Fire and disaster crews need a scout that enters a damaged building before people do. It is a remotely driven tracked rescue crawler. It carries cameras over rubble and up stairs, sends pictures back by radio, and can take a small manipulator arm on its top. Two people carry it to the entrance. Rubble must not leave it hanging by its belly, and pressing its stop switch on a stair must not let it roll down.

The crews already keep and charge broadcast-camera battery packs, so the crawler must run on these. The arm bolts down through a single row of M5 screws, 25 mm apart.

The maker is a small robot workshop with machine tools. It can't pay for moulds or dies at this number, and a few fitters build each machine by hand. This is a premium product: getting back out matters more than price.

| Need | Target or limit |
|---|---|
| Yearly volume | 3 |
| Width | at most 550 mm |
| Length, packed to carry | at most 850 mm |
| Mass with batteries, without arm | at most 27 kg |
| Payload on top | 5 kg |
| Stairs, with payload | up to 45°, risers up to 200 mm |
| After a stop on such a stair | tracks hold |
| Speed on level floor | at least 1.4 m/s |
| Running time | 2 h |
| Overview camera | at least 380 mm above the floor |
| Battery packs | 142 x 86 x 50 mm, 14.8 V, 88 Wh, 0.66 kg |
| Shock | 50 g, packs stay connected |
| Environment | rain, snow and dust, IP54; −10 to +40 °C |

## Design

**What a 45° stair asks**

With 200 mm risers the nosings lie 283 mm apart. My sum of the parts is 31.0 kg, so I size for 36.0 kg with the arm, or 353 N. Along the slope that is 250 N, and sliding friction of 0.15 adds 37 N. Each side pulls 143.6 N at a belt radius of 63.7 mm: 9.1 Nm. Standing still takes 7.9 Nm.

**No belly to hang on**

Two 60 mm tracks beside a hull would leave 265 mm of bare belly in a 385 mm width. I put the hull inside the belts instead. Each main belt is 178 mm wide and they run 29 mm apart, so only a 26 mm spine shows between them. It clears the floor by 12 mm, and a sharp stone can still touch it there.

**A length that changes**

A rigid track that always bears on three nosings needs 849 mm between axles, and 992 mm over its belts. That breaks the 850 mm limit. It would also meet a 200 mm riser with its axle only 72 mm up.

So the main axles are 525 mm apart, and four tracked flippers swing about them. Stretched out, they give 884 mm between the end axles. Raised 60°, a tip axle is 227 mm up, above the nosing. The flippers are 179.6 mm long, on an 80-tooth T10 belt. Both flippers of a side then fold flat with 3.8 mm between their cleats. One more tooth adds about 5 mm to each, and they collide.

**Two motions through one axle**

A belt motor in each flipper would need a cable through an endlessly turning joint. Instead, a 15 mm shaft in 42CrMo4 carries the main drum at its inner end and the flipper's root pulley at its outer end. A hollow 7075 hub round it swings the arm. All motors stay in the hull. At the 16 Nm peak, twisting alone puts 47 MPa on the shaft, taken on the 12 mm left under a keyway. Bending from belt pull and falls, and the keyway's notch, have still to be worked out.

**Track drive**

A gearhead limited to 8,000 rpm at its input leaves 38:1 for the 210 rpm that 1.4 m/s needs at the drum. The stair would then ask about 0.28 Nm of the motor. The 200 W motor that fits gives 0.118 Nm, so it must run faster.

I use a 23:1 gearhead and an 18/28/72-tooth spur train, 92:1 in all. 0.118 Nm × 92 × 0.92 × 0.94 gives 9.4 Nm. The motor's 200 W hold that up to 176 rpm; at 240 rpm, 6.8 Nm are left at most, and I allow 1.7 Nm for a level floor. The gearhead must be customised for 25,000 rpm, and its ratings are assumed until its maker confirms them. A spring-applied brake of 0.1 Nm holds 9.2 Nm at the drum.

**Flipper drive**

Lifting one end is hardest with its two flippers pointing inward, because their tips then stand only 345 mm from the far axle. With the weight at mid-length they carry 353 × 262/345 = 268 N, or 134 N each: 134 N × 0.18 m = 24 Nm. A 90 W motor through 1,140:1 gives 30 Nm at 42° a second. One flipper alone would need 48 Nm there, so they lift in pairs.

A fall could break the gearhead, so the last gear is gripped by a slip clutch: 5.8 kN × 2 faces × 29.2 mm × 0.1 = 34 Nm. That puts 9 Nm on a gearhead that bears 12. An absolute angle ring sits behind the clutch, so a slip doesn't lose the arm's position. The flippers have no brake, and after a stop a loaded one sinks until the main tracks carry the hull.

**Keeping wide belts in place**

The drums are 108 mm wide and leave room for the drives outboard. An acetal support wheel and two small rollers at each corner carry the belt's outer edge. Between the corners the teeth slide on polyethylene strips. A rib inside the belt stops it walking inward, and the support wheels' flanges stop it outward.

The strips float under flanged bushes, one in a round seat and three in slots with 1.5 mm of travel each way. Over 220 mm and 30 K, polyethylene moves about 1 mm against aluminium.

Each gear housing slides 1.5 mm either way on the side frame to tension the belt. A jack screw pushes it, and four bolts clamp it.

**The hull**

At three a year a casting pattern isn't worth its cost. Spine, noses, side frames and gear housings are milled from 6061, with inside corners sized for the cutter. The nose screws' threads go right through the spine's 12 mm lugs: blind holes, 10.9 mm deep before the drill's point, would leave only 0.1 mm under it. Two bent 5052 sheets, 1.5 mm above and 2.5 mm below, are welded into each bay's wall. Milled posts in the corners are screwed to the wall and clamped between spine and side frame by M5 screws. The wall then carries shear as a closed tube, and its edges don't work on the foam gaskets.

An arm's base wider than the 29 mm between the belts would rub on their cleats, which stand 8.8 mm above the spine. Of the spine's nine M5 threads only the middle five follow without a gap, and they are only 5.5 mm deep. So a foot milled from 6061, 24 mm wide and 16 mm high, is screwed to those five. It offers the arm six M5 threads, 25 mm apart and 9.5 mm deep.

Shafts, hubs and drums are turned; gears are hobbed and case-hardened, and their bores are ground. Panels are laser-cut. Battery cradles and camera-stalk fittings are printed in PA12. Flipper arms are milled from 7075. The belts come from a belt maker with welded cleats.

**Power, heat and leads**

Four packs give 352 Wh as two series pairs at 29.6 V. Each pair has its own fuse and ideal diode, so neither charges the other. Above 35 V a 4.7 ohm resistor on the right side frame takes the braking power, 35²/4.7 = 261 W. It is rated for 200 W, so it bears that only in bursts. Down a 45° stair with the arm, 250 N × 0.8 m/s already makes 200 W before losses, so the drivers must cap long descents at that speed.

A shock of 50 g puts 324 N on each pack. A clamp bar presses both packs of a bay onto stops through foam. The gap that the foam fills is 5.5 mm, and the contact pins reach 8 mm into the pack.

The hull has no fans. Trays of pure aluminium carry the heat to the spine and side frames, and a membrane vent equalises pressure. Leads cross between the bays through windows in the spine and leave by one gland at each end. Bought parts include gearmotors, bearings, seals, computer, cameras and radio.

**A view from above**

The mast stands on a 24 mm foot between the belts, at the rear. Its beam carries the antennas, the main switch and the latching stop. A spring-steel rod leans back 33° and holds the camera 435 mm up, so the picture includes the robot.

**Building and opening it**

Leads and glands go into the bare spine first, then noses, bays and side frames. Each corner drive is built on the bench, with its clutch set, and slides in from the side. Main belts follow, then the electronics, flippers, mast and the arm's foot.

For service, the flippers swing clear and eight captive screws free a side panel. With dead packs, the flipper brakes asked for below would lock folded flippers in front of it. One person then holds the hull down and another lifts each tip with 34 Nm / 0.18 m = 189 N, until its clutch slips. The packs slide out after three screws are slackened. Eight more screws then free cradle and tray, which come out as one drawer, still plugged in on spare cable.

**Check against the brief**

The model that follows has no flipper brakes, stronger track brakes or carrying grips yet, and can't be released before they are in it; the mass waits for the buyer's answer.

- Volume, 3 a year: met; no piece needs a mould or die.
- Price: not costed.
- Width: met, 480 mm.
- Packed length: met, 745 mm, including the camera that overhangs the rear.
- Not hanging by the belly: to be tested on rubble; only the 26 mm spine is bare.
- Mass: missed, 31.0 kg estimated against 27. The flippers and full-width belts cost this, and each of two carriers lifts about 15.5 kg. The model has no handles yet; safe grips must be added. A question to the buyer: can the crews carry that, or must at least 4.0 kg come out, at the price of narrower belts or less reach on stairs?
- 45° stair with 5 kg: to be tested; 9.1 Nm needed of 9.4 rated. That leaves room for only 1 kg more, so the sum must be redone with the mass of the new brakes and grips, and a measured friction.
- Hold after a stop: missed, and to be tested once the new brakes are in. The brakes hold 9.2 Nm a side against 7.9 with the load shared evenly. But loaded flippers sink, and the 525 mm main tracks can then rest on a single nosing. The crawler could tip down the stair from there, so each flipper motor must get a spring-applied brake of 0.03 Nm, which through 1,140:1 holds the clutch's 34 Nm. The track brakes must grow to 0.15 Nm, which gives 13.8 Nm a side, 1.7 times the load; all six brakes add mass, and their room has to be worked out: at the rear, the leads already fill the 33.5 mm between facing motors, and must leave them sideways.
- Speed: 1.6 m/s calculated; to be tested with the customised gearhead.
- Two hours: to be tested. The packs allow 176 W on average; level driving at full speed takes 85 W at the drums before losses and electronics.
- Camera height: met, 435 mm.
- Battery packs: size and voltage met; tunnels of 86.8 x 50.8 mm take them, and two in series give 29.6 V. A question to the buyer: do the crews' packs have the rebated corner, the 4 mm contact sockets and the 16 A that the model assumes? If not, the cradles' key ribs, the contact blocks or the current limit must change.
- Payload of 5 kg: to be tested. The arm's foot holds it clear of the belts, but one row of screws takes all the sideways moment, and the foot's own five reach only 5 mm into the spine.
- Shock, IP54 and temperature: to be tested.

design.py (build123d, millimetres) builds the pieces and their assembly, and ends with product, the parts list, where each made piece names the folder of its shop programs. Its other words: bodies: what moves as one, the first standing still; joins: how the copies of a body hold; joints: a tree, each at 0 in the pose drawn; couples: gears, screws, belts and cables; cables: drawn only; order: each copy with the way it comes from, and how far; show: about six seconds of the product at work; carries: the load of its use; yearly: how many are made in a year; spec: the ratings, loads, sizes and flows of such a product; drives: what moves each axis; tools: tool points with their payload. Part 1 of 4:

FILE: design.py
"""A tracked rescue crawler: two main tracks that cover the body, and four tracked flippers.

+x is the robot's left, and its front looks toward -y. A corner's pieces have z along their axle, outward, and x toward
the middle of the robot. A size that ends in _AT is a station: the distance from the robot's middle plane.
"""

import math

from build123d import *


# ---------------------------------------------------------------- Axes and pose
WHEELBASE = 525
HALF_BASE = WHEELBASE / 2
FLIPPER_L = 179.6  # a T10 belt of 80 teeth on circles of 40 and 48 teeth; folded flat, the flippers of one side clear each other by 3.8
FRONT_ANGLE, REAR_ANGLE = 43.5, 177  # up from stretched out flat
CORNERS = {"left front": (1, -1), "left rear": (1, 1), "right front": (-1, -1), "right rear": (-1, 1)}  # signs of x and y
REAR = [c for c, (side, end) in CORNERS.items() if end > 0]
FRONT = [c for c in CORNERS if c not in REAR]

# ---------------------------------------------------------------- Belts
PITCH, PULLEY_TEETH, TIP_TEETH = 10, 40, 48  # T10 teeth
PITCH_R = PULLEY_TEETH * PITCH / math.tau
TIP_PITCH_R = TIP_TEETH * PITCH / math.tau
CORD, BACK = 0.9, 1.1  # the belt's body inside and outside the pitch line
TOOTH_H, TOOTH_ROOT, TOOTH_TIP = 2.4, 5.2, 3.3
GROOVE_MODULE, GROOVE_ANGLE, GROOVE_SHIFT, GROOVE_PLAY = 3, 14.5, 1.3, 0.9  # a stock hob cuts the grooves
LAND_R = PITCH_R - CORD
RIDE_R = LAND_R - TOOTH_H  # where the tips of the belt's teeth run
GROOVE_R = GROOVE_MODULE * (PULLEY_TEETH / 2 - 1.25 + GROOVE_SHIFT)
BELT_AT, BELT_W = 14.5, 178
LUGS, LUG_H, LUG_ROOT, LUG_TIP = 38, 7, 10, 5
LUG_ROWS = [(10, 20), (66, 20), (132, 46)]  # from the inner edge, length
GUIDE_W, GUIDE_H, GUIDE_PLAY = 6, 4.5, 0.5  # a rib inside the belt, beside the drums and slide plates
FLIPPER_BELT_AT, FLIPPER_BELT_W = 211.5, 24
FLIPPER_LUGS, FLIPPER_LUG_H, FLIPPER_LUG_ROOT, FLIPPER_LUG_TIP = 40, 3.5, 7, 3
AXLE_Z = PITCH_R + BACK + LUG_H
REAR_PHASE = 180 / PULLEY_TEETH  # the wheelbase holds 52.5 teeth
BELT_LEAD = 1.5  # degrees from a flipper's centre line to its belt's nearest tooth

# ---------------------------------------------------------------- Fasteners and bearings
COARSE = {3: 0.5, 4: 0.7, 5: 0.8, 6: 1}
CLEARANCE = {3: 3.4, 4: 4.5, 5: 5.5, 6: 6.6}
THREAD_L = {"M3": 8, "M4": 9.5, "M5": 9.5, "panel": 14, "post": 12, "payload": 5.5, "roller": 12, "rail": 6.5}  # blind threads
SUNK_HEAD = 2.24  # ISO 10642, times the thread
TAPPING_D, TAPPING_PILOT = 2.9, 2.3
LEAD_IN = 0.5
PRESS = 0.01
B6902, B6802, B6807, B6811 = (15, 28, 7, 19.2), (15, 24, 5, 17.9), (35, 47, 7, 39.2), (55, 72, 9, 61)  # bore, outside, width, inner ring
FLOAT = 0.5  # axial room of an outer ring that slides in its seat
SHAFT_SEAL, HUB_SEAL, SEAL_OVERSIZE = (18, 28, 4), (37, 47, 4), 0.08
SLEEVE = (15, 18, 12.5)
NEEDLE = (8, 12, 10)
BAY_GASKET_T, BAY_GASKET_SET, FOAM_T, FOAM_SET = 3, 2, 2, 1.3  # free and squeezed
BAY_GASKET_LIP = 0.4  # it stands out of the bay's wall, and stays under the belt's guide rib

# ---------------------------------------------------------------- Spine and noses
SPINE_W, SPINE_L, SPINE_TOP = 26, 406, 63
HULL_H = 59.5  # the spine's depth under the axles
SPINE_LUG_L, SPINE_LUG_H, NOSE_SCREW_X = 13, 12, 209
RIB_X, RIB_W, RIB_AT, CRADLE_SCREW_Y, TRAY_BOLT_Y = 45, 8, 20, (-38, -14), -1
CHANNEL_L, CHANNEL_W, CHANNEL_H = 300, 18, 1.5
PAYLOAD_X = [25 * k for k in (-7, -5, -2, -1, 0, 1, 2, 5, 7)]  # M5 payload holes on a 25 grid
PAYLOAD_FOOT_L, PAYLOAD_SEAT = 136, (9, 6.5)  # it ends short of the port plugs; counterbore of its screws
PORT_X, PORT_D = (-101, -77, 77, 101), 12
GLAND_D, GLAND_BORE, GLAND_FLATS, GLAND_H, FINE_PITCH = 20, 14, 22, 20, 1.5  # one in each end of the spine
VENT_D, VENT_FLATS, VENT_H, VENT_Y = 12, 16, 6, 26  # the hull breathes through an M12 x 1.5 membrane vent in the spine's front end, under the nose's roof
NOSE_ROOT = SPINE_L / 2 - HALF_BASE
NOSE_FRONT, NOSE_RAIL, NOSE_FLOOR = 56, 8, 4
NOSE_OUTLINE = [(NOSE_ROOT, -HULL_H, 0), (26, -HULL_H, 30), (NOSE_FRONT, -28, 10), (NOSE_FRONT, 22, 16), (42, 44, 20), (14, SPINE_TOP, 30), (NOSE_ROOT, SPINE_TOP, 0)]
NOSE_ROOM = [(NOSE_ROOT - 5, NOSE_RAIL - HULL_H, 0), (24, NOSE_RAIL - HULL_H, 20), (49, -25, 8), (49, 22, 8), (38, 41, 16), (14, SPINE_TOP - NOSE_RAIL, 16), (NOSE_ROOT - 5, SPINE_TOP - NOSE_RAIL, 0)]
NOSE_OPEN_TO = -34
WINDOW_X, WINDOW_L, WINDOW_W = 23, 26, 18
LENS_Y, LENS_D = 10, 16
RANGER_X, RANGER_Y, RANGER_L, RANGER_PITCH = -2, -44, 30, 37
SPEAKER_AT, SPEAKER_PITCH = (16, 34), 30

# ---------------------------------------------------------------- Bays
BAY_L, BAY_H, SHELL_T, FLOOR_T, SHELL_R = 395, 114, 1.5, 2.5, 4.5
SPIGOT_H, SPINE_SPIGOT_H, SPIGOT_W, SPIGOT_PLAY, SPIGOT_LEAD = 7, 10, 2, 0.5, 0.8  # play and lead-in for a folded and welded wall
POST_L, POST_BORE, POST_BOSS, POST_COUNTERBORE = 102, 6.8, 11, (9, 6)
POST_END, POST_SIDE, POST_BACK = 6, 5.5, 5  # from its bolt to the bay's end wall, to the roof or floor, and to its free faces
POST_LUG_W, POST_LUG_Y, POST_SCREWS = 9, -11, [(x, -7.4) for x in (-42, 0, 42)]
POST_AT = SPINE_W / 2 + SPINE_SPIGOT_H
BAY_CORNERS = [(sx, sy, sheet) for sy, sheet in ((1, SHELL_T), (-1, FLOOR_T)) for sx in (-1, 1)]
POSTS = [(sx * (BAY_L / 2 - sheet - POST_END), sy * (BAY_H / 2 - sheet - POST_SIDE)) for sx, sy, sheet in BAY_CORNERS]
POST_MIDDLE, FRAME_AT = POST_AT + POST_L / 2, POST_AT + POST_L
FRAME_PLATE, FRAME_WEB, FRAME_L, FRAME_H, MOTOR_GAP = 8, 4.5, 413, 117, 72
HOUSING_AT = FRAME_AT + SPIGOT_H + FRAME_PLATE
SHELL_AT = SPINE_W / 2 + BAY_GASKET_SET
SHELL_W = FRAME_AT + SPIGOT_H - BAY_GASKET_SET - SHELL_AT
SHELL_MIDDLE = SHELL_AT + SHELL_W / 2
DRUM_WAY_R = 63.5
COLLAR_L, COLLAR_WALL, COLLAR_R, LEDGE_H = 271, 3, 6, 3
MOTOR_WAY, SEAL_RING, SEAL_GROOVE = 36, (39, 2), (2.7, 1.55)
PANEL_AT, PANEL_L, PANEL_T = 189, 356, 1.5
PANEL_LAND, PANEL_BOSS = 7, 11  # the panel is screwed down on lands that stand through its gasket
BOSS_X = (10 - COLLAR_L / 2, -44, 44, COLLAR_L / 2 - 10)
PANEL_SCREWS = [(x, sy * (BAY_H / 2 - 4)) for x in BOSS_X for sy in (-1, 1)]
CAPTIVE_L, CAPTIVE_NECK = 14, (2.8, 8)  # the panel's screws stay in it, by a neck to DIN 7964
PANEL_GROOVES, PANEL_GROOVE_L, PANEL_GROOVE_W, PANEL_GROOVE_H = (-37, -45), 190, 4, 0.4
SLIDE_L, SLIDE_T, SLIDE_RAMP, SLIDE_SINK = 392, 3, 2, 0.5  # the screws' heads lie below the sliding face
SLIDE_SCREWS = [(x, 0) for x in (-165, -55, 55, 165)]
SLIDE_BUSH_D, SLIDE_BUSH_FLANGE_D, SLIDE_LAND, SLIDE_FLOAT, SLIDE_GROWTH = 7.5, 12, 1.5, 0.1, 1.5  # a strip floats under its bushes' flanges
RAIL_W = 49
RAIL_MIDDLE = BELT_AT + BELT_W - RAIL_W / 2
RAIL_SCREWS = [(x, 0) for x in BOSS_X]
CLINCH_HOLE = 4.2

# ---------------------------------------------------------------- Spur trains
MODULE, PINION_TEETH, IDLER_TEETH, WHEEL_TEETH, BACKLASH = 1.25, 18, 28, 72, 0.08
TRACK_GEARHEAD, FLIPPER_GEARHEAD = 23, 285
WHEEL_W, WHEEL_WEB, WHEEL_RIM_R, PINION_W, IDLER_W = 8, 3, 40, 9, 10
MOTOR_U, MOTOR_V = 86, 25  # the flipper's motor lies at +v, the track's at -v
GEARHEAD_D, MOTOR_PILOT, MOTOR_PCD, MOTOR_SHAFT, MOTOR_KEY, MOTOR_KEY_TOP = 32, 21, 26, 8, 3, 5.4  # face of a 32 mm planetary gearhead
MOTOR_SHAFT_L, MOTOR_KEY_L, MOTOR_CENTRE_L, PINION_WASHER = 21, 14, 9, (3.2, 12, 1)  # the shaft's end has an M3 centre hole to DIN 332-D
TRACK_MOTOR = [(GEARHEAD_D, 48), (30, 64), (26, 18), (26, 12)]  # diameter and length of gearhead, motor, brake and encoder
FLIPPER_MOTOR = [(GEARHEAD_D, 62), (22, 49), (22, 10)]  # of gearhead, motor and encoder
WHEEL_TO_IDLER = MODULE * (WHEEL_TEETH + IDLER_TEETH) / 2
IDLER_TO_PINION = MODULE * (IDLER_TEETH + PINION_TEETH) / 2
MOTOR_R = math.hypot(MOTOR_U, MOTOR_V)
IDLER_ANGLE = math.atan2(MOTOR_V, MOTOR_U) + math.acos((WHEEL_TO_IDLER**2 + MOTOR_R**2 - IDLER_TO_PINION**2) / (2 * WHEEL_TO_IDLER * MOTOR_R))
IDLER_U, IDLER_V = WHEEL_TO_IDLER * math.cos(IDLER_ANGLE), WHEEL_TO_IDLER * math.sin(IDLER_ANGLE)
STAGE = 16.5  # from the track train to the flipper train
PIN_D, PIN_L, PIN_PRESS, PIN_SEAT_L = 8, 35, 0.03, 4.8

# ---------------------------------------------------------------- Gear housing and cover
HOUSING_R, HOUSING_WALL, HOUSING_FLOOR, HOUSING_H = 56.4, 2.5, 4, 32.5
MOTOR_BULGE, TAIL_U, TAIL_T = 20.5, 124, 6
MOTOR_SEAT, SHAFT_WAY, GEARHEAD_WAY, PIN_SEAT = (MOTOR_PILOT + 0.02, 2.2), 12, GEARHEAD_D + 1, PIN_D + 0.02
BOLTS, TAKE_UP = [(98, -50), (98, 50), (117, -30), (117, 30)], 1.5
JACK_Z, JACK_L = 13, 25
COVER_SCREWS = [(52 * math.cos(math.radians(a)), 52 * math.sin(math.radians(a))) for a in (120, 180, 240)] + [(12, -52), (12, 52), (MOTOR_U + MOTOR_BULGE - 4.5, 0)]
COVER_AT = HOUSING_AT + HOUSING_H
COVER_T, COVER_BOSS, COVER_SEAT, COVER_SHOULDER, COVER_BORE, PIN_BOSS, PAD_D = 3, 17.5, 5.5, 59, 43.5, 1.5, 14
CUP_D, CUP_H, CUP_ROOM = 28, 11, (16, 9)  # for the flipper pinion's bearing and end screw
SNAP_RING, WHEEL_RING, SNAP_GROOVE = (53.8, 58.4, 1.5), (68.8, 73.4, 1.5), 1.6  # snap rings SW 55 and SB 72
ROLLER_U, ROLLER_D, ROLLER_W, ROLLER_PAD, ROLLER_BOSS, ROLLER_BITE = 68, 26.5, 13.5, 2, 9, 0.25
ROLLER_V = RIDE_R + ROLLER_BITE - ROLLER_D / 2
ROLLER_AT, ROLLER_HOLE = COVER_AT + COVER_T + ROLLER_PAD, 6.2
BUSH_D, BUSH_L, BUSH_FLANGE_D, BUSH_FLANGE = 9, 10, 13, 1.5

# ---------------------------------------------------------------- Axle
SHAFT_D, COLLAR_D, KEY_W, KEY_DEPTH, KEY_TOP = 15, 18, 5, 3, 9.8  # keys to DIN 6885
DRUM_AT, DRUM_W, DRUM_BAND, DRUM_BORE_R, DRUM_WEB, DRUM_WEB_AT = 15, 108, 28, 58, 4, 42
GUIDE_AT = DRUM_AT + DRUM_W + GUIDE_PLAY
HUB_L, HUB_D, HUB_FLANGE_D, HUB_FLANGE, HUB_PILOT, HUB_PCD = 22, 26, 54, 8, 4, 44
STUB_AT, STUB_D, STUB_FLANGE_D, STUB_FLANGE, STUB_PCD = 70, 36, 60, 8, 50
INNER_BEARING_AT = DRUM_WEB_AT + HUB_L + SLEEVE[2]
OUTER_BEARING_AT, TRACK_GEAR_L = 127, 17
TRACK_GEAR_AT = OUTER_BEARING_AT + B6902[2]
FLIPPER_HUB_AT = TRACK_GEAR_AT + TRACK_GEAR_L
NOSE_BEARING_AT = 194.5
ROOT_HUB_AT = NOSE_BEARING_AT + B6902[2] + SLEEVE[2]
END_AT = ROOT_HUB_AT + HUB_L
END_WASHER_D, END_WASHER_T, END_GAP = 19, 4, 0.5
SHAFT_AT = DRUM_WEB_AT + END_GAP
SHAFT_L = END_AT - END_GAP - SHAFT_AT
HUB_KEY_L, GEAR_KEY_L = 18, 12
KEYS = [(DRUM_WEB_AT + HUB_L / 2, HUB_KEY_L), (ROOT_HUB_AT + HUB_L / 2, HUB_KEY_L), (TRACK_GEAR_AT + TRACK_GEAR_L / 2, GEAR_KEY_L)]  # middle, length

# ---------------------------------------------------------------- Flipper hub and slip clutch
CLUTCH_D, CLUTCH_FLATS, CLUTCH_THREAD_L, CLUTCH_PITCH, HUB_BORE = 30, 27, 8, 1, 21
PLATE_D, PLATE_T, PLATE_BORE, LINING_BORE, LINING_T = 66, 2.5, CLUTCH_D + 0.24, 50, 1
DISC_SPRING, RING_NUT = (30.5, 60, 2.5, 3.45), (44, 5)  # bore, outside, sheet, fitted height; outside, height
BACK_PLATE_T, BACK_RIM_T, BACK_HUB_L = 4, 2.5, 6
MAIN_BEARING_AT = COVER_AT + COVER_SEAT
BACK_PLATE_AT = MAIN_BEARING_AT - BACK_HUB_L - BACK_PLATE_T
FLIPPER_WEB_AT = BACK_PLATE_AT - LINING_T - WHEEL_WEB
PRESSURE_PLATE_AT = FLIPPER_WEB_AT - LINING_T - PLATE_T
CODE_RING_D, CODE_RING_T, READ_GAP = 76, 2, 0.5  # the flipper's angle is read behind its clutch
READ_HEAD, READ_HEAD_U, READ_SCREWS = (42, 9, 5), 53.5, [(54, 0), (64, 0)]
READ_HEAD_AT = PRESSURE_PLATE_AT - READ_GAP - READ_HEAD[2]
LEAD_WAY_D, LEAD_WAY = 6, (MOTOR_U, MOTOR_V - 15)  # the read head's lead leaves beside the gearhead, sealed with silicone
ARM_FLANGE_D, ARM_FLANGE, ARM_PILOT, ARM_PCD = 54, 6, 34, 46
SUPPORT_WEB, SUPPORT_STEP_R = 14, 54.5
SUPPORT_LIP, SUPPORT_W, SUPPORT_FLANGE, SUPPORT_FLANGE_R, SUPPORT_HOLES = 1.5, 18.5, 2, 64.5, (94, 16, 12)  # holes: circle, count, diameter

# ---------------------------------------------------------------- Flippers
ARM_AT, ARM_T, ARM_ROOT_R, ARM_TIP_W, ARM_OVER = 197, 10, 34, 24, 12
ARM_POCKET, ARM_POCKET_H = [(54, 0, 22), (126, 0, 13)], 7
TIP_THROW, TENON_D, TENON_PLAY, TENON_L = 1.5, 11, 0.04, 3
TIP_BOSS_D, TIP_BOSS_H, TIP_FLANGE_D = 14, 2, 24
SPANNER_PITCH, SPANNER_HOLE = 18, (3, 2)  # for a face pin spanner with 3 mm pins
PULLEY_AT, PULLEY_FLANGE, PULLEY_W = 208, 3, 25
ROOT_R, ROOT_DISC_T, ROOT_DISC_RIM, ROOT_FACE_R = 66, 4, 2.5, 55
RING_BORE_R, RING_SCREW_R = 57.5, 55
TIP_R, TIP_RIM_R, TIP_HUB_R, TIP_DISH, TIP_SLOPE = 76.5, 70, 17, 10, 30
TIP_W = PULLEY_W + 2 * PULLEY_FLANGE
TIP_MIDDLE, TURNED_OVER = PULLEY_AT + TIP_W / 2, "left rear"  # a tip pulley fits either way round, and the slots of this one sweep the other way
TIP_BEARING_AT, TIP_OUTER_AT = TIP_MIDDLE - SLEEVE[2] / 2 - B6902[2], TIP_MIDDLE + SLEEVE[2] / 2
SLOTS, SLOT_W, SLOT_PATH = 8, 9, [(33, 0), (45, -9), (55, -24)]  # radius, angle

# ---------------------------------------------------------------- Mast
MAST_Y, BEAM_L, BEAM_W, BEAM_H, BEAM_WALL, BEAM_FLOOR = 235, 282, 44, 16, 3, 2.5
FOOT_W, FOOT_H, MAST_HOLE, MAST_SCREW_Y = 24, 16, 17, (-14.5, 14.5)
LID_T = 3
LINER_BORE, LINER_COLLAR = 14, (19.5, 2)
LID_SCREWS = [(sx * x, sy * (BEAM_W / 2 - 4)) for x in (34, 112, 134) for sx in (-1, 1) for sy in (-1, 1)]
MAST_Z = AXLE_Z + SPINE_TOP
DECK_Z = MAST_Z + FOOT_H + BEAM_H + LID_T
ANTENNA_X, SOCKET_D, SOCKET_H, SOCKET_BASE, SOCKET_THREAD = 126, 22, 35, (30, 8), 12
TUBE_D, TUBE_WALL, TUBE_SHOWN, TUBE_SEAT, GLUE_PLAY = 16, 1, 45, 20, 0.1
HEAD_H, JACK_THREAD, JACK_H, ANTENNA_D, ANTENNA_L = 34, 10, 19, 13, 126
GUARD_X, GUARD_L, GUARD_W, GUARD_H, GUARD_ROOF, GUARD_T, GUARD_R = 76, 62, 34, 29, 14, 1.5, 2
GUARD_HOOD, GUARD_NOTCH = 22, 4
SWITCH_L, SWITCH_W, SWITCH_PITCH, KNOB_X, KNOB_STROKE = 56, 22, 16, 19, 3
KNOB_H = 23.5  # pressed home, it still stands over the guard's roof
TETHER_X, TETHER_BOX, STALK_GLAND_X = 29, (28, 26, 27), -26
STALK_Y, STALK_LEAN, STALK_FOOT, STALK_SCREWS = -10, 33, (24, 40, 10), [(x, y) for x in (-7, 7) for y in (-15, 14)]
STALK_NECK, STALK_SLEEVE, STALK_D, STALK_SEAT, STALK_L = 48, (21, 13, 96), 6, 22, 272
STALK_SPIGOT, STALK_LEAD_X, STALK_TIES = (13, 12), -5, (185, 225)
HOLDER_L, HOLDER_PLATE, CAMERA_W, CAMERA_SCREW, CAMERA_TILT = 30, 3, 28, 11, 45

# ---------------------------------------------------------------- Batteries and boards
BATTERY, BATTERY_X, BATTERY_AT, BATTERY_PLAY = (86, 50, 142), 48.5, 35.5, 0.4  # broadcast camera pack
BUFFER, BUFFER_SET = (70, 18, 8), 5.5  # a foam pad on the clamp bar presses each pack onto the cradle's stops
CLAMP_AT, CLAMP_BAR, CLAMP_X = BATTERY_AT + BATTERY[2] + BUFFER_SET, (224, 20, 3), 98.5
KEYHOLE_D, KEYHOLE_L, INSERT = 8.5, 7, (4, 5, 8)  # of a heat-set insert: thread, outside, length
TRAY_L, TRAY_W, TRAY_T, TRAY_R, TRAY_GAP = 240, 165, 1.5, 2, 3
TRAY_FLANGE, TRAY_LIP, TRAY_EAR, TRAY_HOLE = 16, 17, 11, 5  # it is folded down to the spine's ribs, and up to the lands in the collar
CRADLE_AT, CRADLE_WALL, CRADLE_BACK, CRADLE_LEAD, CRADLE_STOPS = RIB_AT + TRAY_T, 2, 3, 1.2, (36, 86)
CRADLE_L, CRADLE_BOTTOM = CLAMP_AT - CRADLE_AT, PANEL_SCREWS[0][1] + PANEL_BOSS / 2
KEY_RIB, KEY_RIB_SHORT, KEY_REBATE, KEY_REBATE_SHORT = 6, 8, 7, 6  # side of the section, and how far it stops short of the pack's outer end
PULL_LOOP, PULL_LOOP_AT = (50, 12, 2, 0.7), (-10, 16)  # length, width, height as folded, webbing
CRADLE_TOP = CRADLE_BOTTOM + 2 * CRADLE_WALL + BATTERY[1] + 2 * BATTERY_PLAY
TUNNEL_Y = (CRADLE_BOTTOM + CRADLE_TOP) / 2
BATTERY_Y = TUNNEL_Y - BATTERY_PLAY
CONTACT_X, CONTACT_BLOCK, CONTACT_PITCH = 72, (16, 26, 10.5), 18
CONTACT_PINS, CONTACT_D, CONTACT_L = [(0, -5), (0, 5)], 4, 8  # sprung pins, and how far they reach into the pack
TRAY_SCREWS = [(x, y) for x in (-52, 52) for y in (-97, 97)]
TRAY_X, TRAY_V = RIB_AT + TRAY_W / 2, CRADLE_TOP + TRAY_GAP
TRAY_Z = AXLE_Z + TRAY_V
TRAY_LANDS = [(way * (COLLAR_L / 2 - 8), TRAY_V + TRAY_LIP - TRAY_EAR / 2) for way in (-1, 1)]
TRAY_LAND_AT = RIB_AT + TRAY_W - TRAY_T
STANDOFF_L, COMPUTER_STANDOFF_L, BOARD_T = 6, 8, 1.6
BOARD_Z = TRAY_Z + STANDOFF_L
DRIVER, DRIVER_X, DRIVERS = (100, 76), -28, {"front": -81, "tracks": 0, "rear": 81}
DRIVER_PLUGS = {"supply": (42, 0), "motor A": (42, -20), "motor B": (42, 20), "feedback A": (-44, -16), "feedback B": (-44, 16),
                "angle A": (-35, -33), "angle B": (-35, 33), "brake A": (-35, -25), "brake B": (-35, 25), "CAN A": (-20, -33), "CAN B": (-7, 33)}
POWER, POWER_X = (54, 220), 51
POWER_PLUGS = {"battery 1": (19, -92), "battery 2": (19, -72), "battery 3": (19, 72), "battery 4": (19, 92), "front": (-19, -81), "tracks": (-19, 12), "rear": (-19, 81),
               "converters": (19, -24), "main switch": (19, -12), "stop switch": (19, 1), "control": (19, -52.5), "resistor": (-19, -36)}
COMPUTER, COMPUTER_AT = (90.17, 95.89), (32, -68)  # PC/104
COMPUTER_HOLES = [(x - COMPUTER[0] / 2, y - COMPUTER[1] / 2) for x, y in ((5.08, 5.08), (85.09, 5.08), (8.89, 90.81), (82.55, 90.81))]  # PC/104
GAP_PAD, GAP_PADS = (20, 60, 5.5), [(DRIVER_X + 25, DRIVERS["tracks"]), (POWER_X - 3, 32)]  # under the tracks' bridges and the drives' switch
RESISTOR, RESISTOR_X, RESISTOR_SEAT = (22, 25, 12), HALF_BASE - BOLTS[-1][0], 4  # on a pad inside the right side frame, which takes its heat
EAR, EAR_T = 8, 4
UNITS = {  # name: length, width, height, x and y on the tray, grams, what it is
    "Converter 12 V": (36, 34, 13, -52, -68, 45, "DC-DC converter 18-75 V to 12 V 50 W"),
    "Converter 5 V": (36, 26, 13, -52, -32, 35, "DC-DC converter 18-75 V to 5 V 30 W"),
    "Inertial unit": (30, 26, 16, -55, 0, 25, "inertial unit, 3 gyroscopes and 3 accelerometers, USB 5 V 0.5 W"),
    "CAN converter": (36, 22, 14, -52, 30, 18, "USB to CAN converter 5 V 0.5 W"),
    "PoE feeder": (36, 26, 18, -52, 62, 30, "power-over-Ethernet feeder 12 V 15 W"),
    "USB hub": (26, 44, 12, -2, 8, 20, "USB hub, 4 ports, 5 V 1 W"),
    "Ethernet hub": (40, 50, 18, 49, 12, 45, "Ethernet hub, 5 ports, 5 V 2 W"),
    "Video server": (70, 36, 22, 30, 60, 70, "video server, 4 channels with audio, 12 V 5 W"),
    "Wireless unit": (80, 30, 20, 0, 104, 70, "wireless network unit 5 GHz 10 mW, 12 V 6 W"),
}
SOCKETS = {  # what plugs into each unit, in order
    "Computer": ("Converter 5 V", "USB hub", "Ethernet hub"),
    "Converter 12 V": ("Power board", "PoE feeder", "Video server"),
    "Converter 5 V": ("Power board", "Ethernet hub", "Computer"),
    "Inertial unit": ("USB hub",),
    "CAN converter": ("Driver board", "USB hub"),
    "PoE feeder": ("Converter 12 V", "Wireless unit", "Ethernet hub"),
    "USB hub": ("front sensor", "Computer", "Inertial unit", "CAN converter", "rear sensor"),
    "Ethernet hub": ("Computer", "Converter 5 V", "Video server", "PoE feeder", "Tether socket"),
    "Video server": ("front camera", "Speaker", "Converter 12 V", "rear camera", "Ethernet hub", "Stalk camera"),
    "Wireless unit": ("left antenna", "PoE feeder", "right antenna"),
}


# ---------------------------------------------------------------- Sketches and features
UPRIGHT = (Align.CENTER, Align.CENTER, Align.MIN)


def polar(radius, degrees):
    return radius * math.cos(math.radians(degrees)), radius * math.sin(math.radians(degrees))


def bolt_circle(diameter, count, first=0, centre=(0, 0)):
    return [tuple(c + p for c, p in zip(centre, polar(diameter / 2, first + 360 * k / count))) for k in range(count)]


def corner_holes(size, inset=4):
    return [(sx * (size[0] / 2 - inset), sy * (size[1] / 2 - inset)) for sx in (-1, 1) for sy in (-1, 1)]


def on(z, points, up=True):
    """Places on the face at height z, which looks up or down."""
    return Locations(*[Location((x, y, z), (0 if up else 180, 0, 0)) for x, y in points])


def chamfered(profile):
    """A lathe profile (r, z) in which each corner with a third figure is chamfered by it."""
    points = []
    for k, (r, z, *size) in enumerate(profile):
        if not size:
            points.append((r, z))
            continue
        for other in (profile[k - 1], profile[(k + 1) % len(profile)]):
            share = size[0] / math.dist((r, z), other[:2])
            points.append((r + (other[0] - r) * share, z + (other[1] - z) * share))
    return points


def half_section(profile):
    return Face(Wire.make_polygon([(r, 0, z) for r, z in chamfered(profile)]))


def tube_profile(bore, outside, length, edge=0.3):
    return [(bore / 2, 0, edge), (outside / 2, 0, edge), (outside / 2, length, edge), (bore / 2, length, edge)]


def turned(profile):
    with BuildPart() as piece:
        revolve(half_section(profile), Axis.Z)
    return piece.part


def cut_round(profile):
    add(Solid.revolve(half_section(profile), 360, Axis.Z), mode=Mode.SUBTRACT)


def plain_hole(diameter, depth, edge=0):
    mouth = [(diameter / 2 + edge, 0), (diameter / 2, -edge)] if edge else [(diameter / 2, 0)]
    cut_round([(0, 0), *mouth, (diameter / 2, -depth), (0, -depth)])


def tapped_hole(thread, depth):
    """A blind thread, with the tap drill two pitches deeper."""
    core, floor = (thread - COARSE[thread]) / 2, -depth - 2 * COARSE[thread]
    cut_round([(0, 0), (thread / 2, 0), (thread / 2, -depth), (core, -depth), (core, floor), (0, floor)])


def sunk_hole(thread, depth):
    plain_hole(CLEARANCE[thread], depth, (SUNK_HEAD * thread - CLEARANCE[thread]) / 2)


def raise_by(sketch, z, height, mode=Mode.ADD):
    extrude(Pos(0, 0, z) * sketch, amount=height, dir=(0, 0, 1), mode=mode)


def cut_by(sketch, z, height):
    raise_by(sketch, z, height, Mode.SUBTRACT)


def keyway(width, top, z, length):
    with Locations((0, 0, z)):
        Box(top, width, length, align=(Align.MIN, Align.CENTER, Align.MIN), mode=Mode.SUBTRACT)


def wrap(circles):
    """The outline of a band round circles (x, y, r), listed counter-clockwise."""
    turns = [math.degrees(math.atan2(b[1] - a[1], b[0] - a[0]) - math.acos((a[2] - b[2]) / math.dist(a[:2], b[:2]))) for a, b in zip(circles, circles[1:] + circles[:1])]
    touch = lambda circle, angle: Vector(circle[:2]) + Vector(polar(circle[2], angle))
    edges = []
    for k, circle in enumerate(circles):
        start, sweep = turns[k - 1], (turns[k] - turns[k - 1]) % 360
        edges.append(Edge.make_three_point_arc(*(touch(circle, start + sweep * share) for share in (0, 0.5, 1))))
        edges.append(Edge.make_line(touch(circle, turns[k]), touch(circles[(k + 1) % len(circles)], turns[k])))
    return Face(Wire(edges))


def rounded(points):
    """An outline through corners (x, y, fillet radius)."""
    face = Face(Wire.make_polygon([p[:2] for p in points]))
    for x, y, radius in points:
        if radius:
            face = face.fillet_2d(radius, [face.vertices().sort_by_distance((x, y, 0))[0]])
    return face


def plate(length, width, radius, centre=(0, 0)):
    with BuildSketch() as sketch:
        with Locations(centre):
            RectangleRounded(length, width, radius)
    return sketch.sketch


def pocket(outline, bosses, cutter_r):
    """An outline less round bosses (x, y, r), with the corners that a cutter of that radius leaves."""
    with BuildSketch() as sketch:
        add(outline)
        for x, y, radius in bosses:
            with Locations((x, y)):
                Circle(radius, mode=Mode.SUBTRACT)
    faces = [Face(face.outer_wire().offset_2d(-cutter_r).offset_2d(cutter_r), face.inner_wires()) for face in sketch.faces()]
    return Sketch(faces)


def toothed(teeth, module, tip_r, pressure=20, shift=0, backlash=BACKLASH):
    """An involute outline with a gap on +x."""
    pitch_r, alpha = module * teeth / 2, math.radians(pressure)
    base_r, root_r = pitch_r * math.cos(alpha), pitch_r - module * (1.25 - shift)
    involute = lambda angle: math.tan(angle) - angle
    half_tooth = (module * (math.pi / 2 + 2 * shift * math.tan(alpha)) - backlash) / (2 * pitch_r)
    half_gap = lambda r: math.degrees(math.pi / teeth - half_tooth - involute(alpha) + involute(math.acos(min(base_r / r, 1))))
    radii = (root_r, pitch_r if base_r > root_r else (root_r + tip_r) / 2, tip_r)
    edges = []
    for k in range(teeth):
        gap, after = 360 * k / teeth, 360 * (k + 1) / teeth
        rising, falling = [polar(r, gap + half_gap(r)) for r in radii], [polar(r, after - half_gap(r)) for r in radii[::-1]]
        edges += [Edge.make_three_point_arc(polar(root_r, gap - half_gap(root_r)), polar(root_r, gap), rising[0]), Edge.make_three_point_arc(*rising),
                  Edge.make_three_point_arc(rising[2], polar(tip_r, (gap + after) / 2), falling[0]), Edge.make_three_point_arc(*falling)]
    return Face(Wire(edges))


def tip_radius(teeth):
    return MODULE * (teeth + 2) / 2


def cut_teeth(outline, z, width):
    """Cuts the gaps of a toothed outline out of a round blank."""
    cut_by(Face(Wire.make_circle(2 * PITCH_R), [outline.outer_wire()]), z, width)


def pulley_outline():
    return toothed(PULLEY_TEETH, GROOVE_MODULE, LAND_R, GROOVE_ANGLE, GROOVE_SHIFT, GROOVE_PLAY)


# ---------------------------------------------------------------- Belts
def belt_stations(span, far_r, count, lead=0):
    """Evenly spaced places on a belt's pitch line, from behind the pulley at the origin; y points out of the loop."""
    slope = math.asin((far_r - PITCH_R) / span)
    near, run, far = PITCH_R * (math.pi / 2 - slope), span * math.cos(slope), far_r * (math.pi / 2 + slope)
    half, places = near + run + far, []
    for k in range(count):
        way = (lead + 2 * half * k / count + half) % (2 * half) - half
        s = abs(way)
        normal = math.pi - min(s, near) / PITCH_R - max(s - near - run, 0) / far_r
        out = Vector(math.cos(normal), math.sin(normal))
        point = out * PITCH_R + Vector(out.Y, -out.X) * max(s - near, 0) if s < near + run else Vector(span, 0) + out * far_r
        side = math.copysign(1, way)
        places.append(Location((point.X, side * point.Y), side * math.degrees(normal) - 90))
    return places


def belt_outline(span, far_r, offset):
    return wrap([(0, 0, PITCH_R + offset), (span, 0, far_r + offset)])


def ribs(places, base, root, top, tip):
    """Trapezoids that stand on a belt from the height base to top, and reach down to its pitch line."""
    points = [(-root / 2, 0), (root / 2, 0), (root / 2, base), (tip / 2, top), (-tip / 2, top), (-root / 2, base)]
    return Sketch([place * Face(Wire.make_polygon(points)) for place in places])


def belt_section(span, far_r, lead=0):
    teeth = round(belt_outline(span, far_r, 0).outer_wire().length / PITCH)
    with BuildSketch() as sketch:
        add(belt_outline(span, far_r, BACK))
        add(belt_outline(span, far_r, -CORD), mode=Mode.SUBTRACT)
        add(ribs(belt_stations(span, far_r, teeth, lead), -CORD, TOOTH_ROOT, -CORD - TOOTH_H, TOOTH_TIP))
    return sketch.sketch


def main_lugs():
    return ribs(belt_stations(WHEELBASE, PITCH_R, LUGS), BACK, LUG_ROOT, BACK + LUG_H, LUG_TIP)


def main_belt():
    """Its rib keeps it from walking inward, as the support wheels' flanges keep it from walking outward."""
    # The belts' cords and the nylon facing of their teeth are not drawn
    with BuildPart() as belt:
        raise_by(belt_outline(WHEELBASE, PITCH_R, 0) - belt_outline(WHEELBASE, PITCH_R, -CORD - GUIDE_H), GUIDE_AT - BELT_AT, GUIDE_W)
        chamfer([edge for face in belt.faces().filter_by(Plane.XY) for edge in face.inner_wires()[0].edges()], LEAD_IN)
        raise_by(belt_section(WHEELBASE, PITCH_R), 0, BELT_W)
        for start, length in LUG_ROWS:
            raise_by(main_lugs(), start, length)
    return belt.part


def flipper_belt():
    """A lug stands over every second tooth."""
    first = PITCH_R * math.radians(BELT_LEAD)
    lugs = ribs(belt_stations(FLIPPER_L, TIP_PITCH_R, FLIPPER_LUGS, first), BACK, FLIPPER_LUG_ROOT, BACK + FLIPPER_LUG_H, FLIPPER_LUG_TIP)
    with BuildPart() as belt:
        raise_by(belt_section(FLIPPER_L, TIP_PITCH_R, first), -FLIPPER_BELT_W / 2, FLIPPER_BELT_W)
        raise_by(lugs, -FLIPPER_BELT_W / 2, FLIPPER_BELT_W)
    return belt.part


# ---------------------------------------------------------------- Hull: x along the robot, y up, z across
def spigot_outline(play=SPIGOT_PLAY):
    """The ledge that a bay's floor and roof slip over."""
    return plate(BAY_L - 2 * (FLOOR_T + play), BAY_H - FLOOR_T - SHELL_T - 2 * play, SHELL_R - play, (0, (FLOOR_T - SHELL_T) / 2))


OPENING_L, OPENING_H = (size - 2 * (FLOOR_T + SPIGOT_PLAY + SPIGOT_W) for size in (BAY_L, BAY_H))
POST_BOSSES = [(x, y, POST_BOSS / 2) for x, y in POSTS]


LUG_TOP, LUG_BOTTOM = SPINE_TOP - NOSE_RAIL, NOSE_RAIL - HULL_H
PAYLOAD_HOLES = [(x, SPINE_TOP - CHANNEL_H * (abs(x) < CHANNEL_L / 2), 0) for x in PAYLOAD_X]
RIB_SCREWS = [(way * RIB_X, y) for way in (-1, 1) for y in CRADLE_SCREW_Y]
RIB_BOLTS = [(way * RIB_X, TRAY_BOLT_Y) for way in (-1, 1)]
VENT_SEAT = Location((-SPINE_L / 2, VENT_Y, 0), (0, -90, 0))


def spine_outline():
    half_l, high, low = SPINE_L / 2, LUG_TOP, LUG_BOTTOM
    end = [(half_l, -HULL_H, 0), (half_l, low, 0), (half_l + SPINE_LUG_L, low, 0), (half_l + SPINE_LUG_L, low + SPINE_LUG_H, 2), (half_l, low + SPINE_LUG_H, 5.2),
           (half_l, high - SPINE_LUG_H, 5.2), (half_l + SPINE_LUG_L, high - SPINE_LUG_H, 2), (half_l + SPINE_LUG_L, high, 0), (half_l, high, 0), (half_l, SPINE_TOP, 0)]
    return rounded(end + [(-x, y, r) for x, y, r in end[::-1]])


def spine_opening():
    return pocket(plate(OPENING_L, OPENING_H, 1), POST_BOSSES, 5.5)


def spine_windows():
    outer_l = OPENING_L / 2 - RIB_X - RIB_W / 2
    return [plate(2 * RIB_X - RIB_W, OPENING_H, 5.5), *(pocket(plate(outer_l, OPENING_H, 1, (way * (OPENING_L - outer_l) / 2, 0)), POST_BOSSES, 5.5) for way in (-1, 1))]


def spine_channel():
    return Plane.XZ.offset(-SPINE_TOP) * plate(CHANNEL_L, CHANNEL_W, 5.5)


def make_spine():
    with BuildPart() as spine:
        raise_by(spigot_outline(), -POST_AT, 2 * POST_AT)
        chamfer(spine.edges().filter_by(Plane.XY), SPIGOT_LEAD)
        raise_by(spine_outline(), -SPINE_W / 2, SPINE_W)
        for window in spine_windows():
            cut_by(window, -POST_AT, 2 * POST_AT)
        for up in (True, False):
            cut_by(spine_opening(), RIB_AT if up else -POST_AT, POST_AT - RIB_AT)
            with on(POST_AT if up else -POST_AT, POSTS, up):
                tapped_hole(5, THREAD_L["post"])
            with on(RIB_AT if up else -RIB_AT, RIB_SCREWS + RIB_BOLTS, up):
                tapped_hole(4, THREAD_L["M4"])
        extrude(spine_channel(), amount=CHANNEL_H, mode=Mode.SUBTRACT)
        with Locations(*[Location(hole, (-90, 0, 0)) for hole in PAYLOAD_HOLES]):
            tapped_hole(5, THREAD_L["payload"])
        with Locations(*[Location((x, SPINE_TOP - CHANNEL_H, 0), (-90, 0, 0)) for x in PORT_X]):
            plain_hole(PORT_D, 12)
        with Locations(*[Location((way * NOSE_SCREW_X, y, 0), (turn, 0, 0)) for way in (-1, 1) for y, turn in ((LUG_TOP, -90), (LUG_BOTTOM, 90))]):
            tapped_hole(4, SPINE_LUG_H + LEAD_IN)  # right through the lug
        with Locations(*[Location((way * SPINE_L / 2, 0, 0), (0, way * 90, 0)) for way in (-1, 1)]):
            plain_hole(GLAND_D, 12)
        with Locations(VENT_SEAT):
            plain_hole(VENT_D, 12)
    return spine.part


NOSE_MAST_X, NOSE_END_X, WINDOW_H = MAST_Y - HALF_BASE, NOSE_SCREW_X - HALF_BASE, 26
SENSOR_SCREWS = bolt_circle(RANGER_PITCH, 2, 0, (RANGER_X, RANGER_Y)) + bolt_circle(SPEAKER_PITCH, 2, 0, SPEAKER_AT)


def nose_mouth():
    """Room for the spine's lugs and glands."""
    return plate(2 * (NOSE_OPEN_TO - NOSE_ROOT), LUG_TOP - LUG_BOTTOM, 5.5, (NOSE_ROOT, (SPINE_TOP - HULL_H) / 2))


def sensor_view():
    return plate(RANGER_L, 4 * NOSE_RAIL, 1, (RANGER_X, -HULL_H))


def nose_window():
    return Plane.XZ.offset(-SPINE_TOP) * plate(WINDOW_L, WINDOW_W, 3.2, (WINDOW_X, 0))


def make_nose():
    half_w = SPINE_W / 2
    with BuildPart() as nose:
        raise_by(rounded(NOSE_OUTLINE), -half_w, SPINE_W)
        cut_by(rounded(NOSE_ROOM), NOSE_FLOOR - half_w, SPINE_W)
        cut_by(nose_mouth(), -half_w, SPINE_W)
        cut_by(sensor_view(), NOSE_FLOOR - half_w, SPINE_W)
        extrude(nose_window(), amount=WINDOW_H, mode=Mode.SUBTRACT)
        with on(NOSE_FLOOR - half_w, SENSOR_SCREWS):
            plain_hole(3, NOSE_FLOOR)
        with Locations(Location((NOSE_END_X, SPINE_TOP, 0), (-90, 0, 0)), Location((NOSE_END_X, -HULL_H, 0), (90, 0, 0))):
            sunk_hole(4, NOSE_RAIL)
        with Locations(Location((NOSE_MAST_X, SPINE_TOP, 0), (-90, 0, 0))):
            plain_hole(MAST_HOLE, NOSE_RAIL)
            with Locations(*[(y, 0) for y in MAST_SCREW_Y]):
                plain_hole(4, NOSE_RAIL)
        with Locations(Location((NOSE_FRONT, LENS_Y, 0), (0, 90, 0))):
            plain_hole(LENS_D, 10)
    return nose.part


def post_outline():
    half_l, half_w = POST_L / 2, POST_LUG_W / 2
    lugs = [corner for x, y in POST_SCREWS for corner in ((x - half_w, -POST_BACK, 3.2), (x - half_w, POST_LUG_Y, 2), (x + half_w, POST_LUG_Y, 2), (x + half_w, -POST_BACK, 3.2))]
    return rounded([(-half_l, -POST_BACK, 0), *lugs, (half_l, -POST_BACK, 0), (half_l, POST_SIDE, 0), (-half_l, POST_SIDE, 0)])


def make_post():
    """Lies in a corner of the bay's wall, and is screwed to it; x along its bolt, y to the roof or floor, z to the end wall.

    Four bolts clamp the posts between spine and side frame, and so the welded wall carries the hull's shear as a closed tube.
    """
    with BuildPart() as post:
        raise_by(post_outline(), -POST_BACK, POST_BACK + POST_END)
        chamfer(post.faces().sort_by(Axis.Z)[-1].edges().sort_by(Axis.Y)[-1], SHELL_R)
        with Locations((0, -POST_BACK, 0)):
            Box(POST_L, -POST_LUG_Y, POST_BACK, align=(Align.CENTER, Align.MAX, Align.MAX), mode=Mode.SUBTRACT)  # room for the motors
        with Locations(Location((POST_L / 2, 0, 0), (0, 90, 0))):
            plain_hole(POST_BORE, POST_L)
        with on(POST_END, POST_SCREWS):
            plain_hole(4, POST_END)
    return post.part


def wall_screws(thickness):
    """Where the posts' screws pass the ends of a half wall, whose y points to the spine."""
    return [(way * BAY_L / 2, x + SHELL_MIDDLE - POST_MIDDLE, thickness + POST_SIDE - y) for way in (-1, 1) for x, y in POST_SCREWS]


def half_wall(thickness):
    """Half of a bay's wall; z points from its outer face to the seams."""
    outer = rounded([(-BAY_L / 2, BAY_H / 2, 0), (-BAY_L / 2, 0, SHELL_R + thickness), (BAY_L / 2, 0, SHELL_R + thickness), (BAY_L / 2, BAY_H / 2, 0)])
    inner = plate(BAY_L - 2 * thickness, BAY_H - 2 * thickness, SHELL_R, (0, BAY_H / 2))
    with BuildPart() as shell:
        extrude(Plane.XZ * outer, amount=SHELL_W / 2, both=True)
        extrude(Plane.XZ * inner, amount=SHELL_W / 2, both=True, mode=Mode.SUBTRACT)
        with on(thickness, SLIDE_SCREWS):
            plain_hole(CLINCH_HOLE, thickness)
        with Locations(*[Location(hole, (0, math.copysign(90, hole[0]), 0)) for hole in wall_screws(thickness)]):
            plain_hole(CLEARANCE[4], thickness)
    return shell.part


def make_bay_shell():
    return half_wall(SHELL_T)


def make_bay_floor():
    """The robot's weight on one stone bends it 0.7 mm, at 82 MPa; it takes six times that to dent it."""
    return half_wall(FLOOR_T)


def make_bay_gasket():
    """Closed-cell EPDM foam, which follows the welded wall's edge."""
    with BuildPart() as gasket:
        raise_by(plate(BAY_L + 2 * BAY_GASKET_LIP, BAY_H + 2 * BAY_GASKET_LIP, SHELL_R + SHELL_T + BAY_GASKET_LIP), 0, BAY_GASKET_T)
        cut_by(spigot_outline(SPIGOT_PLAY - 0.05), 0, BAY_GASKET_T)
    return gasket.part


SLIDE_OUTLINE, RAIL_OUTLINE = (SLIDE_L, DRUM_W, DRUM_AT + DRUM_W / 2 - SHELL_MIDDLE), (PANEL_L, RAIL_W, 0)  # length, width, y of its middle


def slide_outline(length, width, middle):
    return Pos(0, middle) * Face.make_rect(length, width)


SLIDE_SEATS = [(SLIDE_BUSH_FLANGE_D + 0.4, SLIDE_LAND), (SLIDE_BUSH_D + 0.2, 0)]  # width, height of its floor


def slide_seats(screws, width):
    """The second seat is round and locates the strip; the others are slots, in which it grows or shrinks with 45 K."""
    with BuildSketch() as sketch:
        with Locations(screws[1]):
            Circle(width / 2)
        with Locations(screws[0], *screws[2:]):
            SlotCenterToCenter(2 * SLIDE_GROWTH, width)
    return sketch.sketch


def slide(outline, screws):
    """A strip that the belt's teeth slide on, with a ramp at each end; y points outward."""
    with BuildPart() as strip:
        raise_by(slide_outline(*outline), 0, SLIDE_T)
        chamfer(strip.faces().sort_by(Axis.Z)[-1].edges().filter_by(Axis.Y), SLIDE_RAMP)
        for width, floor in SLIDE_SEATS:
            cut_by(slide_seats(screws, width), floor, SLIDE_T)
    return strip.part


def make_slide_plate():
    """Backs the two inner rows of lugs; the belt's rib runs along its outer edge."""
    return slide(SLIDE_OUTLINE, SLIDE_SCREWS)

def make_slide_rail():
    """Backs the outer row of lugs, and keeps the belt off the collar and the side panel."""
    return slide(RAIL_OUTLINE, RAIL_SCREWS)


SLIDE_BUSH_L, SLIDE_SHANK_L = SLIDE_T - SLIDE_SINK, SLIDE_LAND + SLIDE_FLOAT
SLIDE_BUSH_PROFILE = [(CLEARANCE[3] / 2, 0), (SLIDE_BUSH_D / 2, 0), (SLIDE_BUSH_D / 2, SLIDE_SHANK_L), (SLIDE_BUSH_FLANGE_D / 2, SLIDE_SHANK_L), (SLIDE_BUSH_FLANGE_D / 2, SLIDE_BUSH_L, 0.2),
                      (CLEARANCE[3] / 2, SLIDE_BUSH_L, (SUNK_HEAD * 3 - CLEARANCE[3]) / 2)]


def make_slide_bush():
    """Its screw draws it tight on the metal, and leaves the strip free."""
    return turned(SLIDE_BUSH_PROFILE)


def at_both_ends(points):
    """A corner's places (u, v) on the side frame."""
    return [(way * (HALF_BASE - u), v) for way in (-1, 1) for u, v in points]


def door_outline(lands=()):
    return pocket(plate(COLLAR_L - 2 * COLLAR_WALL, BAY_H - 2 * COLLAR_WALL, 1), [(x, y, PANEL_BOSS / 2) for x, y in [*PANEL_SCREWS, *lands]], 6.5)


FRAME_FACE, FRAME_LAND, FRAME_TOP = HOUSING_AT - FRAME_AT, TRAY_LAND_AT - FRAME_AT, PANEL_AT - FRAME_AT
BOLT_BOSS_R, RESISTOR_SCREWS = 4.5, bolt_circle(RESISTOR[0] + EAR, 2, 90, (RESISTOR_X, 0))
MOTOR_PORTS = at_both_ends([(MOTOR_U, -MOTOR_V), (MOTOR_U, MOTOR_V)])


def frame_outline():
    with BuildSketch() as sketch:
        RectangleRounded(FRAME_L, FRAME_H, 3)
        with Locations(*at_both_ends([(0, 0)])):
            Circle(DRUM_WAY_R, mode=Mode.SUBTRACT)
    return sketch.sketch


def collar_outline():
    return plate(COLLAR_L, BAY_H, COLLAR_R)


def housing_bed(way):
    """Where a gear housing slides between the ledges."""
    return plate(FRAME_L - COLLAR_L, 2 * HOUSING_R + 0.2, 6.5, (way * FRAME_L / 2, 0))


def frame_recess():
    return pocket(plate(OPENING_L, OPENING_H, 1), POST_BOSSES + [(x, y, BOLT_BOSS_R) for x, y in at_both_ends(BOLTS)], 3.2)


def resistor_pad():
    """It takes in the bosses of two housing bolts."""
    x, y, boss = RESISTOR[1] / 2 - 3, RESISTOR[0] / 2 - 2, BOLTS[-1][1]
    circles = [(0, -boss, BOLT_BOSS_R + 0.5), (x, -y, 3), (x, y, 3), (0, boss, BOLT_BOSS_R + 0.5), (-x, y, 3), (-x, -y, 3)]
    return wrap([(RESISTOR_X + x, y, radius) for x, y, radius in circles])


def motor_gap(way):
    """The spigot stops short of the motors' ports."""
    return plate(16, MOTOR_GAP, 3.2, (way * (OPENING_L + SPIGOT_W) / 2, 0))


RAIL_HOLES = [(x, way * BAY_H / 2, RAIL_MIDDLE - FRAME_AT) for x in BOSS_X for way in (-1, 1)]
CAPTIVE_ROOM = CAPTIVE_NECK[1] - PANEL_T  # a panel screw's thread lies free here


def make_side_frame():
    face, top = FRAME_FACE, FRAME_TOP
    with BuildPart() as frame:
        raise_by(spigot_outline(), 0, SPIGOT_H)
        chamfer(frame.edges().group_by(Axis.Z)[0], SPIGOT_LEAD)
        raise_by(frame_outline(), SPIGOT_H, FRAME_PLATE + LEDGE_H)
        for way in (-1, 1):
            cut_by(housing_bed(way), face, LEDGE_H)
            cut_by(motor_gap(way), 0, SPIGOT_H)
        raise_by(collar_outline(), face, top - FOAM_SET - face)
        with on(top - FOAM_SET, PANEL_SCREWS):
            Cylinder(PANEL_LAND / 2, FOAM_SET, align=UPRIGHT)
        cut_by(door_outline(), FRAME_LAND, top)
        cut_by(door_outline(TRAY_LANDS), face - FRAME_WEB - 0.5, top)
        cut_by(frame_recess(), 0, RESISTOR_SEAT)
        cut_by(frame_recess() - resistor_pad(), 0, face - FRAME_WEB)
        with on(FRAME_LAND, TRAY_LANDS):
            tapped_hole(4, THREAD_L["M4"])
        with on(RESISTOR_SEAT, RESISTOR_SCREWS, up=False):
            tapped_hole(3, THREAD_L["M3"])
        with on(face, MOTOR_PORTS):
            plain_hole(MOTOR_WAY, face, LEAD_IN)
            middle, (width, depth) = sum(SEAL_RING) / 2, SEAL_GROOVE
            cut_round([(middle - width / 2, 0), (middle - width / 2, -depth), (middle + width / 2, -depth), (middle + width / 2, 0)])
        with on(face, POSTS):
            plain_hole(CLEARANCE[5], face)
            plain_hole(*POST_COUNTERBORE)
        with on(face, at_both_ends(BOLTS)):
            tapped_hole(5, THREAD_L["M5"])
        with on(top, PANEL_SCREWS):
            tapped_hole(4, THREAD_L["panel"])
            plain_hole(CLEARANCE[4], CAPTIVE_ROOM)
        with Locations(*[Location(hole, (math.copysign(90, -hole[1]), 0, 0)) for hole in RAIL_HOLES]):
            tapped_hole(3, THREAD_L["rail"])
    return frame.part


def make_panel_gasket():
    """Closed-cell EPDM foam, soft enough for the thin panel; it passes inside the screws."""
    notch = PANEL_LAND + 0.2
    with BuildPart() as gasket:
        raise_by(collar_outline(), 0, FOAM_T)
        cut_by(door_outline(), 0, FOAM_T)
        for x, y in PANEL_SCREWS:
            cut_by(plate(notch, 2 * notch, notch / 2 - 0.05, (x, y + math.copysign(notch / 2, y))), 0, FOAM_T)
    return gasket.part


def panel_groove(y):
    with BuildSketch() as sketch:
        with Locations((0, y)):
            SlotOverall(PANEL_GROOVE_L, PANEL_GROOVE_W)
    return sketch.sketch


def make_side_panel():
    with BuildPart() as panel:
        raise_by(plate(PANEL_L, BAY_H, 8), 0, PANEL_T)
        for y in PANEL_GROOVES:
            cut_by(panel_groove(y), PANEL_T - PANEL_GROOVE_H, PANEL_GROOVE_H)
        with on(PANEL_T, PANEL_SCREWS):
            plain_hole(4, PANEL_T)  # tapped, to keep the screws
    return panel.part


# ---------------------------------------------------------------- Corner drives
IDLERS = [(IDLER_U, IDLER_V), (IDLER_U, -IDLER_V)]
ROLLERS = [(ROLLER_U, ROLLER_V), (ROLLER_U, -ROLLER_V)]
STUB_SCREWS = bolt_circle(STUB_PCD, 6)


def motor_screws(v):
    return bolt_circle(MOTOR_PCD, 4, 45, (MOTOR_U, v))


def housing_outline(inset=0):
    circles = [(0, 0, HOUSING_R), (*ROLLERS[1], ROLLER_BOSS), (MOTOR_U, -MOTOR_V, MOTOR_BULGE), (MOTOR_U, MOTOR_V, MOTOR_BULGE), (*ROLLERS[0], ROLLER_BOSS)]
    return wrap([(u, v, radius - inset) for u, v, radius in circles])


HOUSING_BOSSES = [(u, v, 4) for u, v in COVER_SCREWS[:-1]] + [(u + 1, v + math.copysign(2, v), 7.6) for u, v in ROLLERS] + [(MOTOR_U + MOTOR_BULGE - 6, 0, 7)]


def gear_room():
    return pocket(housing_outline(HOUSING_WALL), HOUSING_BOSSES, 5.2)


PAD_U, PAD_V = IDLER_U - 9, MOTOR_V - MOTOR_BULGE + 1
READ_BED = READ_HEAD_AT - HOUSING_AT


def motor_pad():
    """Carries the flipper's motor and idler."""
    return rounded([(PAD_U, HULL_H, 0), (PAD_U, IDLER_V - 7, 8), (MOTOR_U - 10, PAD_V, 15), (TAIL_U, PAD_V, 0), (TAIL_U, HULL_H, 0)])


def head_room():
    """The gear room beside the pad, down to the read head's bed."""
    return pocket(housing_outline(HOUSING_WALL).cut(motor_pad()), HOUSING_BOSSES, 5.2)


def track_room():
    """The deep part of the gear room."""
    far, side = READ_SCREWS[-1][0] + 7, -READ_HEAD[1] / 2
    bed = rounded([(PAD_U, HULL_H, 0), (PAD_U, side, 3), (far, side, 3), (far, HULL_H, 0)])
    return pocket(housing_outline(HOUSING_WALL).cut(motor_pad()).cut(bed), HOUSING_BOSSES, 5.2)


def housing_base():
    """Its tail carries the slots for the bolts."""
    return wrap([(0, 0, HOUSING_R), (TAIL_U - 8, 8 - HOUSING_R, 8), (TAIL_U - 8, HOUSING_R - 8, 8)])


def bolt_slots():
    with BuildSketch() as sketch:
        with Locations(*BOLTS):
            SlotCenterToCenter(2 * TAKE_UP, CLEARANCE[5])
    return sketch.sketch
